We sell barbecue tools through garden and household shops. We want a double grill grate: two grids that close over the food, so that the cook turns everything at once over an open fire.

1. Volume is 50,000 a year. Aim for a factory cost of €5.00 or less, packed.
2. The cooking area is at least 0.13 m², closed. The grate must fit a hearth 500 mm wide, and be no longer than 800 mm with its handles.
3. Closed, it is no higher than 160 mm, to suit our shelves. It weighs no more than 1.6 kg.
4. It stands by itself on the hearth either way up, with the food 60 to 80 mm above the ground.
5. It holds food 10 to 20 mm thick, anywhere on the grid, so that nothing slides when it is turned. Nothing 25 mm across may fall through.
6. The cook lifts and turns it by hand with 1.5 kg of food inside. Standing, it carries 3 kg of food spread over the grid. Neither may bend it permanently.
7. It stays shut by itself, full or empty. It is opened and shut with gloved hands, without tools, and has no loose piece that can be lost.
8. It opens out flat on a table, so that both hands are free for loading.
9. It is used over charcoal and wood embers, washed by hand and kept in a shed. It must show no rust after a year in our warehouse.
10. It is sold without a box. It needs a flat printed face of at least 150 x 50 mm for the name and barcode, which the buyer removes without tools.

# The design

## What the fire and the cook ask

Three load cases follow from the brief.

- **Standing:** 30 N of food on four feet, plus the grate's own 15 N.
- **Lifted:** 15 N of food hangs well in front of the hand. This case sizes the handles.
- **Shut:** food of uneven thickness pushes the grids apart, and the lock must hold at any thickness.

The 1.6 kg limit and the €5.00 aim work against heavy wire and costly metal.

## Layout: what opens, what stands, what locks

| Choice | Taken | Alternative | Why the alternative loses |
|---|---|---|---|
| Legs | Fixed hairpins, four on each grid | Folding legs | They pack flatter, but need eight pivots. Fixed legs give 144 mm closed, inside the 160 mm allowed |
| Hinge | Two loose oval links | Plain pivot | With 4.5 mm between the rods at the rear, a 20 mm piece lying 50 mm from the pivot opens the front by a further 15.5 x 396 / 50 = 123 mm |
| Lock | Loop that slides along both handles | Hook at the handle's end | A hook set for 20 mm food leaves 10 mm food loose |
| Metal | Plated low-carbon steel | Stainless steel | At an assumed €3 a kg, 1.5 kg of stainless wire takes €4.50 of the €5.00 |

Both grids use the same rods and bars. One is turned over end for end, so the grate stands equally well on either face.

## A grid that stays under 1.6 kg

Each grid has 15 rods of 2.5 mm wire at a 25 mm pitch. The handle's two shanks fill the remaining two places. The widest gap is 25 − 2.5 = 22.5 mm. Rods of 3 mm would add about 0.2 kg and take the grate to about 1.71 kg.

Two leg bars and a middle bar, all of 4.5 mm wire, carry the rods. The handles' weight puts about 25 N of the standing load on the front leg bar. Even if all of it acted at the bar's middle, over the 441 mm between feet that are free to slide, that would give 25 x 441 / 4 = 2,756 N mm, or 308 MPa. S355 yields at 355 MPa cold, but at less when hot embers heat it.

Each leg bar is one wire. Its ends turn away from the food, form hairpins and return as tails under the two outer rods. Welding the tails to those rods keeps the legs from twisting.

## Handles: wire on a long lever

With a hand round both handles, 570 mm from the lower rear bar, the food and grids weigh 24.2 N at a lever of 362 mm. The handles add about 1.2 N m, making 10 N m. Shared equally by the four shanks, this is 204 MPa in the short handle's two, which are of 5 mm wire. Four shanks of 4 mm would reach about 370 MPa and bend.

Held by the long handle's grip alone, two shanks of 5 mm would take 12.7 N m, or 518 MPa, which is too much. The long handle is therefore of 6 mm wire. With its own added weight, that gives 13,000 / (2 x 21.2) = 306 MPa, and a grate of about 1.50 kg. Only the long handle bears at its grip, so the short one stays at 5 mm. At 6 mm it would bring the grate to about 1.59 kg, with nothing left for wire tolerance.

## Links that let thick food in

Each link is 29 mm long inside and surrounds both rear bars. Upright, it lets the bars stand 24.5 mm apart. That leaves 15.6 mm between the rods but only 11 mm between the shanks.

A longer link would admit thicker food there. It would also leave more thin food unclamped, because the links pull only when they are taut. With the slide's 3 mm of play, the rods stand 7.6 mm apart at the front and up to 15.6 mm at the rear, so 10 mm food is clamped only within about 120 mm of the front bar. The links must become longer and stepped, so that the cook can set the rear bars to the food, and the short handle shorter to match, or the parked slide could catch its tip. The links' sizes, their hold while the grate is turned and their use with gloves have to be worked out, at some cost.

The links also let the upper grid swing right over, until both grids stand on their legs side by side.

## A lock that cannot be lost

The slide is a loop of 2.5 mm wire. Its 14 mm inside height takes a 6 mm shank, a 5 mm shank and 3 mm of play. Pushed towards the grids, it holds the handles against the spring of the wires and food. Its sides are bent 1.5° further in than they sit, so it also grips the long handle when the grate is empty.

The slide travels 251 mm, from the upper grid's front bar to the flared grip. The grip is 88 mm wide and the loop 56 mm, so the slide stays on. Parked, it clears the short handle's tip by 54 mm with the links pulled forward, and by more than 9 mm with them swung fully back.

## Pieces and how they are made

At 50,000 a year, wire is worked from coil on automatic machines.

| Piece | Count | Material | Process and what it asks |
|---|---|---|---|
| Rod | 30 | S355, 2.5 mm | Straightened, cut and deburred; one length |
| Middle bar | 2 | S355, 4.5 mm | The same |
| Leg bar | 4 | S355, 4.5 mm | 3D wire bender; eight bends of one radius, straights between them |
| Long handle, short handle | 1 each | S355, 6 mm and 5 mm | 2D wire bender; flat shapes, parallel shanks |
| Hinge link | 2 | Stainless steel 304, 2.5 mm | Bent open, left unplated, curled shut at assembly |
| Locking slide | 1 | S355, 2.5 mm | Bent to a lapped loop, lower corners overbent |
| Sleeve | 1 | Card, 0.4 mm | Steel-rule die; one blank, four creases, a glued tab |

Each grid has 59 resistance welds. Rods sink 0.3 mm into the bars and shanks 1 mm, which gives the loaded shanks a larger weld. The grids are plated after welding, so the 10 µm of nickel, under a thin coat of chrome, also covers joints and cut ends. No ready-made part is bought, only wire, card and consumables.

## Closing the chain of loops

1. Weld the lower grid with the short handle.
2. Spring the slide onto the long handle's open shanks and push it to the grip. Weld the upper grid.
3. Plate both grids, the slide with its own.
4. Lay the grids face to face, slipping the short handle through the slide.
5. Hook the links round both rear bars and curl them shut.
6. Push the slide home, fold the sleeve round both handles and glue its tab.

## Check against the brief

| Need | Verdict |
|---|---|
| 1. Volume and €5.00 | Processes suit the volume. Not costed, which must be done before release; plain steel, fixed legs and no bought mechanism serve the aim, but the new links and a dearer plate than zinc work against it |
| 2. Area, width, length | Met: 0.15 m² where the closed grids overlap; 446 mm; 722 mm |
| 3. Height, mass | Met: 144 mm; 1.50 kg |
| 4. Standing, food height | Met both ways up: rods' food side at 70 mm; the empty grate's weight acts about 260 mm from the lower rear bar, inside the front feet at 379 mm |
| 5. Food 10 to 20 mm thick | Missed: near the hinge, thick food must be soft enough to press to 15.6 mm, or 11 mm at the shanks, and 10 mm food is loose further than about 120 mm from the front bar. The stepped links must cure both. Grip elsewhere to be tested |
| 5. Nothing 25 mm falls through | Met: 22.5 mm |
| 6. Lifting and turning 1.5 kg | Bending met: 204 MPa round both handles, 306 MPa by the long grip alone. Shank welds, twisted as the grate turns on edge, to be tested |
| 6. Standing with 3 kg | Met cold: at most 308 MPa in the front leg bar. Over hot embers, where steel yields sooner, to be tested |
| 7. Stays shut, nothing lost | Slide and links are captive: met. Friction hold and use with gloves to be tested |
| 8. Opens flat | Met: 180° |
| 9. Embers, washing, rust | Warehouse year to be tested. Zinc would wear off over hot embers and could pass into food, so the wire has nickel-chrome plate, dearer but common on grates, and the links are of stainless wire because curling them shut would crack the plate. This plate wears too, so rust will follow in use and food safety is to be tested; the client must still be asked whether rust in use will do. If the plate fails in heat or food tests, all the wire must be stainless, at the cost of the €5.00 aim |
| 10. Printed face | Met: 180 x 57 mm flat; the tab pulls loose by hand |

The handles are bare wire and get hot, so the cook needs the glove.

The model that follows still lacks the new links and the shorter short handle. It must not be released until they are in, the cost has been worked out, the client has accepted rust in use, the plate has passed its rust and food tests, the slide has proved its hold and its use with gloves, and the grate has been tried over embers: standing with 3 kg of food, and lifted and turned with 1.5 kg, 10 and 20 mm thick.

design.py (build123d, millimetres) builds the pieces and their assembly, and ends with product, the parts list, where each made piece names the folder of its shop programs. Its other words: bodies: what moves as one, the first standing still; joins: how the copies of a body hold; joints: a tree, each at 0 in the pose drawn; after: joints that move first; holds_by: the pair that keeps a setting, or hand, or load; loose: taken away before the rest moves; flexible: thin and springy; stops: copies that meet at the end of a range; order: each copy with the way it comes from, and how far; show: about six seconds of the product at work; set: formed after fitting; slack: loose by nature, but captive; limbs: a latch, tab or flap that bends as part of its piece; carries: the load of its use; yearly: how many are made in a year; spec: the ratings, loads, sizes and flows of such a product.

FILE: design.py
"""Reversible double barbecue grate: two welded wire grids on hairpin legs, a link hinge and a slide lock."""
from math import asin, cos, degrees, radians, sin, sqrt, tan

from build123d import *


# Wire
STEEL = "structural steel S355"
STAINLESS = "stainless steel 304"  # hinge links, which are curled shut after the grids are plated
ROD_D = 2.5  # rods, hinge links and slide
BAR_D = 4.5  # leg bars and middle bars
LONG_D, SHORT_D = 6, 5  # handles; the long one also bears the whole load at its grip
END_CHAMFER = 0.4
ROD_SET_DOWN, SHANK_SET_DOWN = 0.3, 1  # rods and shanks sink this far into the bars at a weld

# Grid: 17 places at one pitch; the two beside the centre rod take the handle's shanks
PITCH = 25
SIDE_PLACES = 8
SPAN = 396  # between the two leg bars
ROD_FLUSH, ROD_STUB = 2, 6  # past the leg bars' centres, at the jig's stop and at the other end
ROD_LENGTH = ROD_FLUSH + SPAN + ROD_STUB
ROD_Y = [i * PITCH for i in range(-SIDE_PLACES, SIDE_PLACES + 1) if abs(i) != 1]
MIDDLE_LENGTH = 412

# Leg bar, on the wire's centre line
KNEE_Y = 214
LEG_HEIGHT = 63
LEG_LEAN = 6
LEG_WIDTH = 17
LEG_R = 6
TAIL_LENGTH = 45

# Handles, on the centre line, from the ends of their shanks
LONG_LENGTH = 700
FLARE_LENGTH = 37
FLARE_ANGLE = 32
NECK_R, GRIP_R = 15, 9
SHORT_LENGTH = 615  # the parked slide clears its tip wherever the links let the upper grid land
SHORT_Y = PITCH - 1  # a little narrower than the long handle, so that it runs free in the slide
SHORT_R = 15  # corners that lead the short handle into the slide

# Hinge link: a rhombus rounded to an oval, wound once with its ends lapped
LINK_LENGTH = 29  # inside; upright, it leaves 15 for the food between the rods and 11 between the shanks
LINK_PLAY = 0.2  # at each bar
LINK_TAPER = 26
LINK_END_R, LINK_SIDE_R = 5, 20
LINK_PITCH = 3
LINK_Y = 5.5 * PITCH

# Locking slide, on the centre line: a flat loop round both handles, with its ends lapped on top.
SLIDE_LEAN = 4  # the sides lean in below the long handle and seat the slide on it, mouth down
SLIDE_SET = 1.5  # degrees that each side is bent further in than it sits
SLIDE_PLAY = 3  # under the two handles; food spreads them until they bear on the slide
SLIDE_HEIGHT = LONG_D + SHORT_D + SLIDE_PLAY + ROD_D
SLIDE_R = (LONG_D + ROD_D) / 2
SLIDE_LAP = 14
SLIDE_PITCH = 3
SLIDE_TRAVEL = 251  # from the upper grid to the flare of the grip

# Card sleeve, outside
CARD = 0.4  # thickness
SLEEVE_LENGTH, SLEEVE_WIDTH, SLEEVE_HEIGHT = 180, 60, 14
CREASE_R = 1  # inside
SEAM = 4
TAB_LENGTH, TAB_LAP = 120, 15  # a tab on the far flap is glued under the near one
GLUE_LINE = 0.1
SLEEVE_X = 467

# Places: the upper grid lies shank on shank on the lower one, shifted toward the grip until the links are taut
ROD_Z = (BAR_D + ROD_D) / 2 - ROD_SET_DOWN  # from a grid's bars
LONG_SHANK_Z = (BAR_D + LONG_D) / 2 - SHANK_SET_DOWN
SHORT_SHANK_Z = (BAR_D + SHORT_D) / 2 - SHANK_SET_DOWN
LOWER_Z = LEG_HEIGHT + BAR_D / 2
UPPER_Z = LOWER_Z + SHORT_SHANK_Z + sqrt(((LONG_D + SHORT_D) / 2)**2 - (PITCH - SHORT_Y)**2) + LONG_SHANK_Z
MID_Z = (LOWER_Z + UPPER_Z) / 2
LINK_SPAN = LINK_LENGTH - BAR_D - 2 * LINK_PLAY
LINK_SLOPE = degrees(asin((UPPER_Z - LOWER_Z) / LINK_SPAN))
SHIFT = LINK_SPAN * cos(radians(LINK_SLOPE))
SLIDE_X = SHIFT + SPAN + (BAR_D + ROD_D) / 2
LONG_Z = UPPER_Z - LONG_SHANK_Z
SLEEVE_TOP = LONG_Z + LONG_D / 2 + CARD


def mirrored(half):
    """A wire's corners, continued by their mirror image in y."""
    return half + [(x, -y, z) for x, y, z in reversed(half)]


# Each bent wire: its corners, and the radius at each bend
FOOT_Y = KNEE_Y + LEG_HEIGHT * tan(radians(LEG_LEAN))
LEG_BAR = (mirrored([(LEG_WIDTH, KNEE_Y - TAIL_LENGTH, 0), (LEG_WIDTH, KNEE_Y, 0), (LEG_WIDTH, FOOT_Y, -LEG_HEIGHT),
                     (0, FOOT_Y, -LEG_HEIGHT), (0, KNEE_Y, 0)]), [LEG_R] * 8)
GRIP_Y = PITCH + FLARE_LENGTH * tan(radians(FLARE_ANGLE))
LONG_HANDLE = (mirrored([(0, PITCH, 0), (LONG_LENGTH - FLARE_LENGTH, PITCH, 0), (LONG_LENGTH, GRIP_Y, 0)]),
               [NECK_R, GRIP_R, GRIP_R, NECK_R])
SHORT_HANDLE = (mirrored([(0, SHORT_Y, 0), (SHORT_LENGTH, SHORT_Y, 0)]), [SHORT_R] * 2)
LINK_A = (LINK_LENGTH + ROD_D) / 2 - LINK_END_R + LINK_END_R / sin(radians(LINK_TAPER))
LINK_B = LINK_A * tan(radians(LINK_TAPER))
LINK = ([(x * LINK_A, turn * LINK_PITCH, z * LINK_B) for x, turn, z in
         [(0.5, -0.625, -0.5), (1, -0.5, 0), (0, -0.25, 1), (-1, 0, 0), (0, 0.25, -1), (1, 0.5, 0), (0.5, 0.625, 0.5)]],
        [LINK_END_R, LINK_SIDE_R, LINK_END_R, LINK_SIDE_R, LINK_END_R])
SLIDE_TOP_Y = PITCH + SLIDE_R * tan(radians(45 + SLIDE_LEAN / 2))  # the upper corners lie round the long handle's shanks
SLIDE_LOW_Y = SLIDE_TOP_Y - SLIDE_HEIGHT * tan(radians(SLIDE_LEAN))
SLIDE = ([(x, y, SLIDE_R - drop * SLIDE_HEIGHT) for x, y, drop in
          [(0, -SLIDE_LAP, 0), (0, SLIDE_TOP_Y, 0), (0, SLIDE_LOW_Y, 1),
           (SLIDE_PITCH, -SLIDE_LOW_Y, 1), (SLIDE_PITCH, -SLIDE_TOP_Y, 0), (SLIDE_PITCH, 0, 0)]], [SLIDE_R] * 4)

# The sleeve's section on the card's middle, from its top face; the near flap lies above the tab
WALL_Y = (SLEEVE_WIDTH - CARD) / 2
FAR_FLAP_Z = CARD / 2 - SLEEVE_HEIGHT
NEAR_FLAP_Z = FAR_FLAP_Z + CARD + GLUE_LINE
SLEEVE = [(-SEAM / 2, NEAR_FLAP_Z), (-WALL_Y, NEAR_FLAP_Z), (-WALL_Y, -CARD / 2),
          (WALL_Y, -CARD / 2), (WALL_Y, FAR_FLAP_Z), (SEAM / 2, FAR_FLAP_Z)]


def straight_wire(d, length):
    with BuildPart() as wire:
        with BuildSketch(Plane.YZ):
            Circle(d / 2)
        extrude(amount=length)
        chamfer(wire.faces().filter_by(GeomType.PLANE).edges(), END_CHAMFER)
    return wire.part


def bent_wire(d, corners, radii):
    with BuildPart() as wire:
        with BuildLine() as path:
            FilletPolyline(corners, radius=radii)
        with BuildSketch(Plane(corners[0], z_dir=Vector(corners[1]) - Vector(corners[0]))):
            Circle(d / 2)
        sweep(path=path.wire())
        chamfer(wire.faces().filter_by(GeomType.PLANE).edges(), END_CHAMFER)
    return wire.part


def make_rod():
    return straight_wire(ROD_D, ROD_LENGTH)


def make_middle_bar():
    return straight_wire(BAR_D, MIDDLE_LENGTH)


def make_leg_bar():
    return bent_wire(BAR_D, *LEG_BAR)


def make_long_handle():
    return bent_wire(LONG_D, *LONG_HANDLE)


def make_short_handle():
    return bent_wire(SHORT_D, *SHORT_HANDLE)


def make_hinge_link():
    return bent_wire(ROD_D, *LINK)


def make_locking_slide():
    return bent_wire(ROD_D, *SLIDE)


def make_sleeve():
    with BuildPart() as sleeve:
        with BuildSketch(Plane.YZ):
            with BuildLine():
                FilletPolyline(SLEEVE, radius=CREASE_R + CARD / 2)
            trace(line_width=CARD)
        extrude(amount=SLEEVE_LENGTH)
        with Locations((SLEEVE_LENGTH / 2, -TAB_LAP / 2, FAR_FLAP_Z)):
            Box(TAB_LENGTH, SEAM + TAB_LAP, CARD)
    return sleeve.part


if __name__ == "__main__":
    rod, middle_bar, leg_bar, link = make_rod(), make_middle_bar(), make_leg_bar(), make_hinge_link()
    # Both grids are the same mat; the upper one is turned over end for end
    grids = [Pos(0, 0, LOWER_Z), Pos(SHIFT + SPAN, 0, UPPER_Z) * Rot(0, 180, 0)]
    assembly = Compound(children=[
        *[grid * end * leg_bar for grid in grids for end in (Pos(), Pos(SPAN, 0, 0) * Rot(0, 0, 180))],  # Leg bar
        *[grid * Pos(SPAN / 2, -MIDDLE_LENGTH / 2, 0) * Rot(0, 0, 90) * middle_bar for grid in grids],  # Middle bar
        *[grid * Pos(-ROD_FLUSH, y, ROD_Z) * rod for grid in grids for y in ROD_Y],  # Rod
        Pos(-ROD_FLUSH, 0, LOWER_Z + SHORT_SHANK_Z) * make_short_handle(),  # Short handle-1
        Pos(SHIFT - ROD_STUB, 0, LONG_Z) * make_long_handle(),  # Long handle-1
        Pos(SHIFT / 2, -LINK_Y, MID_Z) * Rot(0, -LINK_SLOPE, 0) * link,  # Hinge link-1
        Pos(SHIFT / 2, LINK_Y, MID_Z) * Rot(0, 180 - LINK_SLOPE, 0) * link,  # Hinge link-2
        Pos(SLIDE_X, 0, LONG_Z) * make_locking_slide(),  # Locking slide-1
        Pos(SLEEVE_X, 0, SLEEVE_TOP) * make_sleeve(),  # Sleeve-1
    ])

lower_bars, upper_bars = ["Leg bar-1", "Leg bar-2", "Middle bar-1"], ["Leg bar-3", "Leg bar-4", "Middle bar-2"]
rods = [f"Rod-{i + 1}" for i in range(2 * len(ROD_Y))]
lower_rods, upper_rods = rods[:len(ROD_Y)], rods[len(ROD_Y):]
links = ["Hinge link-1", "Hinge link-2"]
UP, DOWN, HINGE_AXIS = [0, 0, 1], [0, 0, -1], [0, -1, 0]
FLAP_ANGLE, CREASE = 95, CREASE_R + CARD
GLUE_Z = (FAR_FLAP_Z + NEAR_FLAP_Z) / 2
FLAPS_OPEN = {"far flap": FLAP_ANGLE, "near flap": FLAP_ANGLE}
SLEEVE_AWAY = 230
ON_FOOD = {"rise": 90 - LINK_SLOPE, "open": LINK_SLOPE - 90}  # links upright, grids parallel
SQUEEZED = {"open": ON_FOOD["open"] - 1}  # the handles meet at the short one's tip
LAID_FLAT = {"rise": 180 - LINK_SLOPE, "open": LINK_SLOPE}  # both grids stand on their legs

product = {
    "name": "Double barbecue grate",
    "yearly": 50000,
    "pieces": {
        "Rod": {"folder": "rod", "material": STEEL, "finish": "chrome steel"},
        "Middle bar": {"folder": "middle_bar", "material": STEEL, "finish": "chrome steel"},
        "Leg bar": {"folder": "leg_bar", "material": STEEL, "finish": "chrome steel"},
        "Long handle": {"folder": "long_handle", "material": STEEL, "finish": "chrome steel"},
        "Short handle": {"folder": "short_handle", "material": STEEL, "finish": "chrome steel"},
        "Hinge link": {"folder": "hinge_link", "material": STAINLESS, "finish": "stainless steel", "set": True},
        "Locking slide": {"folder": "locking_slide", "material": STEEL, "finish": "chrome steel"},
        "Sleeve": {"folder": "sleeve", "material": "card", "finish": "white card", "flexible": True},
    },
    "bodies": {"lower": lower_bars + lower_rods + ["Short handle-1"], "upper": upper_bars + upper_rods + ["Long handle-1"],
               "links": links, "slide": ["Locking slide-1"], "sleeve": ["Sleeve-1"]},
    # Every crossing is a resistance weld
    "joins": [*[[wire, bar, "weld"] for wire in lower_rods + ["Short handle-1"] for bar in lower_bars],
              *[[wire, bar, "weld"] for wire in upper_rods + ["Long handle-1"] for bar in upper_bars]],
    "joints": [
        # The sleeve's tab is pulled loose; it is unfolded, taken off and thrown away before the grate meets the fire
        {"name": "unwrap", "type": "slide", "on": "lower", "moves": "sleeve", "at": [SLEEVE_X, 0, SLEEVE_TOP], "axis": [0, 0.45, 1],
         "range": [0, SLEEVE_AWAY], "loose": True, "after": FLAPS_OPEN},
        # The links turn about the lower rear bar, and the upper grid turns in the links.
        # The bars can also draw together along the links, and each link can wander between its two rods
        {"name": "rise", "type": "hinge", "on": "lower", "moves": "links", "at": [0, 0, LOWER_Z], "axis": HINGE_AXIS,
         "slack": True, "holds_by": "hand", "after": {"lock": SLIDE_TRAVEL}},
        {"name": "open", "type": "hinge", "on": "links", "moves": "upper", "at": [SHIFT, 0, UPPER_Z], "axis": HINGE_AXIS,
         "slack": True, "holds_by": "hand", "after": {"lock": SLIDE_TRAVEL, "rise": ON_FOOD["rise"]}},
        {"name": "lock", "type": "slide", "on": "upper", "moves": "slide", "at": [SLIDE_X, 0, LONG_Z], "axis": [1, 0, 0],
         "range": [0, SLIDE_TRAVEL], "holds_by": ["Locking slide-1", "Long handle-1"]},
    ],
    "limbs": [{"name": "far flap", "of": "Sleeve-1",
               "box": [[0, -SLEEVE_WIDTH, -2 * SLEEVE_HEIGHT], [SLEEVE_LENGTH, SLEEVE_WIDTH / 2 - CREASE, GLUE_Z]],
               "at": [SLEEVE_X, SLEEVE_WIDTH / 2 - CREASE, SLEEVE_TOP - SLEEVE_HEIGHT], "axis": [1, 0, 0], "range": [0, FLAP_ANGLE]},
              {"name": "near flap", "of": "Sleeve-1", "box": [[0, -SLEEVE_WIDTH, GLUE_Z], [SLEEVE_LENGTH, 0, -CREASE]],
               "at": [SLEEVE_X, -SLEEVE_WIDTH / 2, SLEEVE_TOP - CREASE], "axis": [-1, 0, 0], "range": [0, FLAP_ANGLE],
               "after": {"far flap": FLAP_ANGLE}}],
    "stops": [{"joint": "lock", "at": 0, "between": ["Locking slide-1", "Leg bar-3"]},
              {"joint": "lock", "at": SLIDE_TRAVEL, "between": ["Locking slide-1", "Long handle-1"]}],
    "order": [
        {"group": "lower grid", "steps": [{"put": lower_bars}, {"put": lower_rods + ["Short handle-1"], "from": UP, "travel": 20}]},
        # The slide is sprung onto the shanks' ends before the long handle is welded; the short handle then slips through it.
        # It waits at the grip during welding and is pushed home once the grids are together
        {"group": "handle", "steps": [{"put": ["Long handle-1"]}, {"put": ["Locking slide-1"], "from": [-1, 0, 0], "travel": SLIDE_X}]},
        {"group": "upper grid", "steps": [{"put": upper_bars}, {"put": upper_rods, "from": DOWN, "travel": 20},
                                          {"put": ["@handle"], "from": DOWN, "travel": 20}]},
        {"put": ["@lower grid"]},
        {"put": ["@upper grid"], "path": [[SLIDE_TRAVEL, 0, 0], [0, 0, 100]]},
        {"put": ["Hinge link-1"], "from": [-SHIFT, 0, LOWER_Z - UPPER_Z], "travel": 45},
        {"put": ["Hinge link-2"], "from": [SHIFT, 0, UPPER_Z - LOWER_Z], "travel": 45},
        # The sleeve goes on with its flaps open, and they are then folded under the handles and glued
        {"put": ["Sleeve-1"], "from": UP, "travel": 30},
    ],
    "show": [{"move": {"far flap": FLAP_ANGLE}, "seconds": 0.2}, {"move": FLAPS_OPEN, "seconds": 0.2},
             {"move": {"unwrap": SLEEVE_AWAY}, "seconds": 0.5}, {"move": {"lock": SLIDE_TRAVEL}, "seconds": 0.8},
             {"move": LAID_FLAT, "seconds": 1.7}, {"move": ON_FOOD, "seconds": 1.7},
             {"move": SQUEEZED, "seconds": 0.4}, {"move": {"lock": SLIDE_TRAVEL / 3}, "seconds": 0.8}],
    "carries": [{"on": lower_rods, "newtons": 30}],
    "spec": {"size": [None, 450, None], "grams": 1500},
}
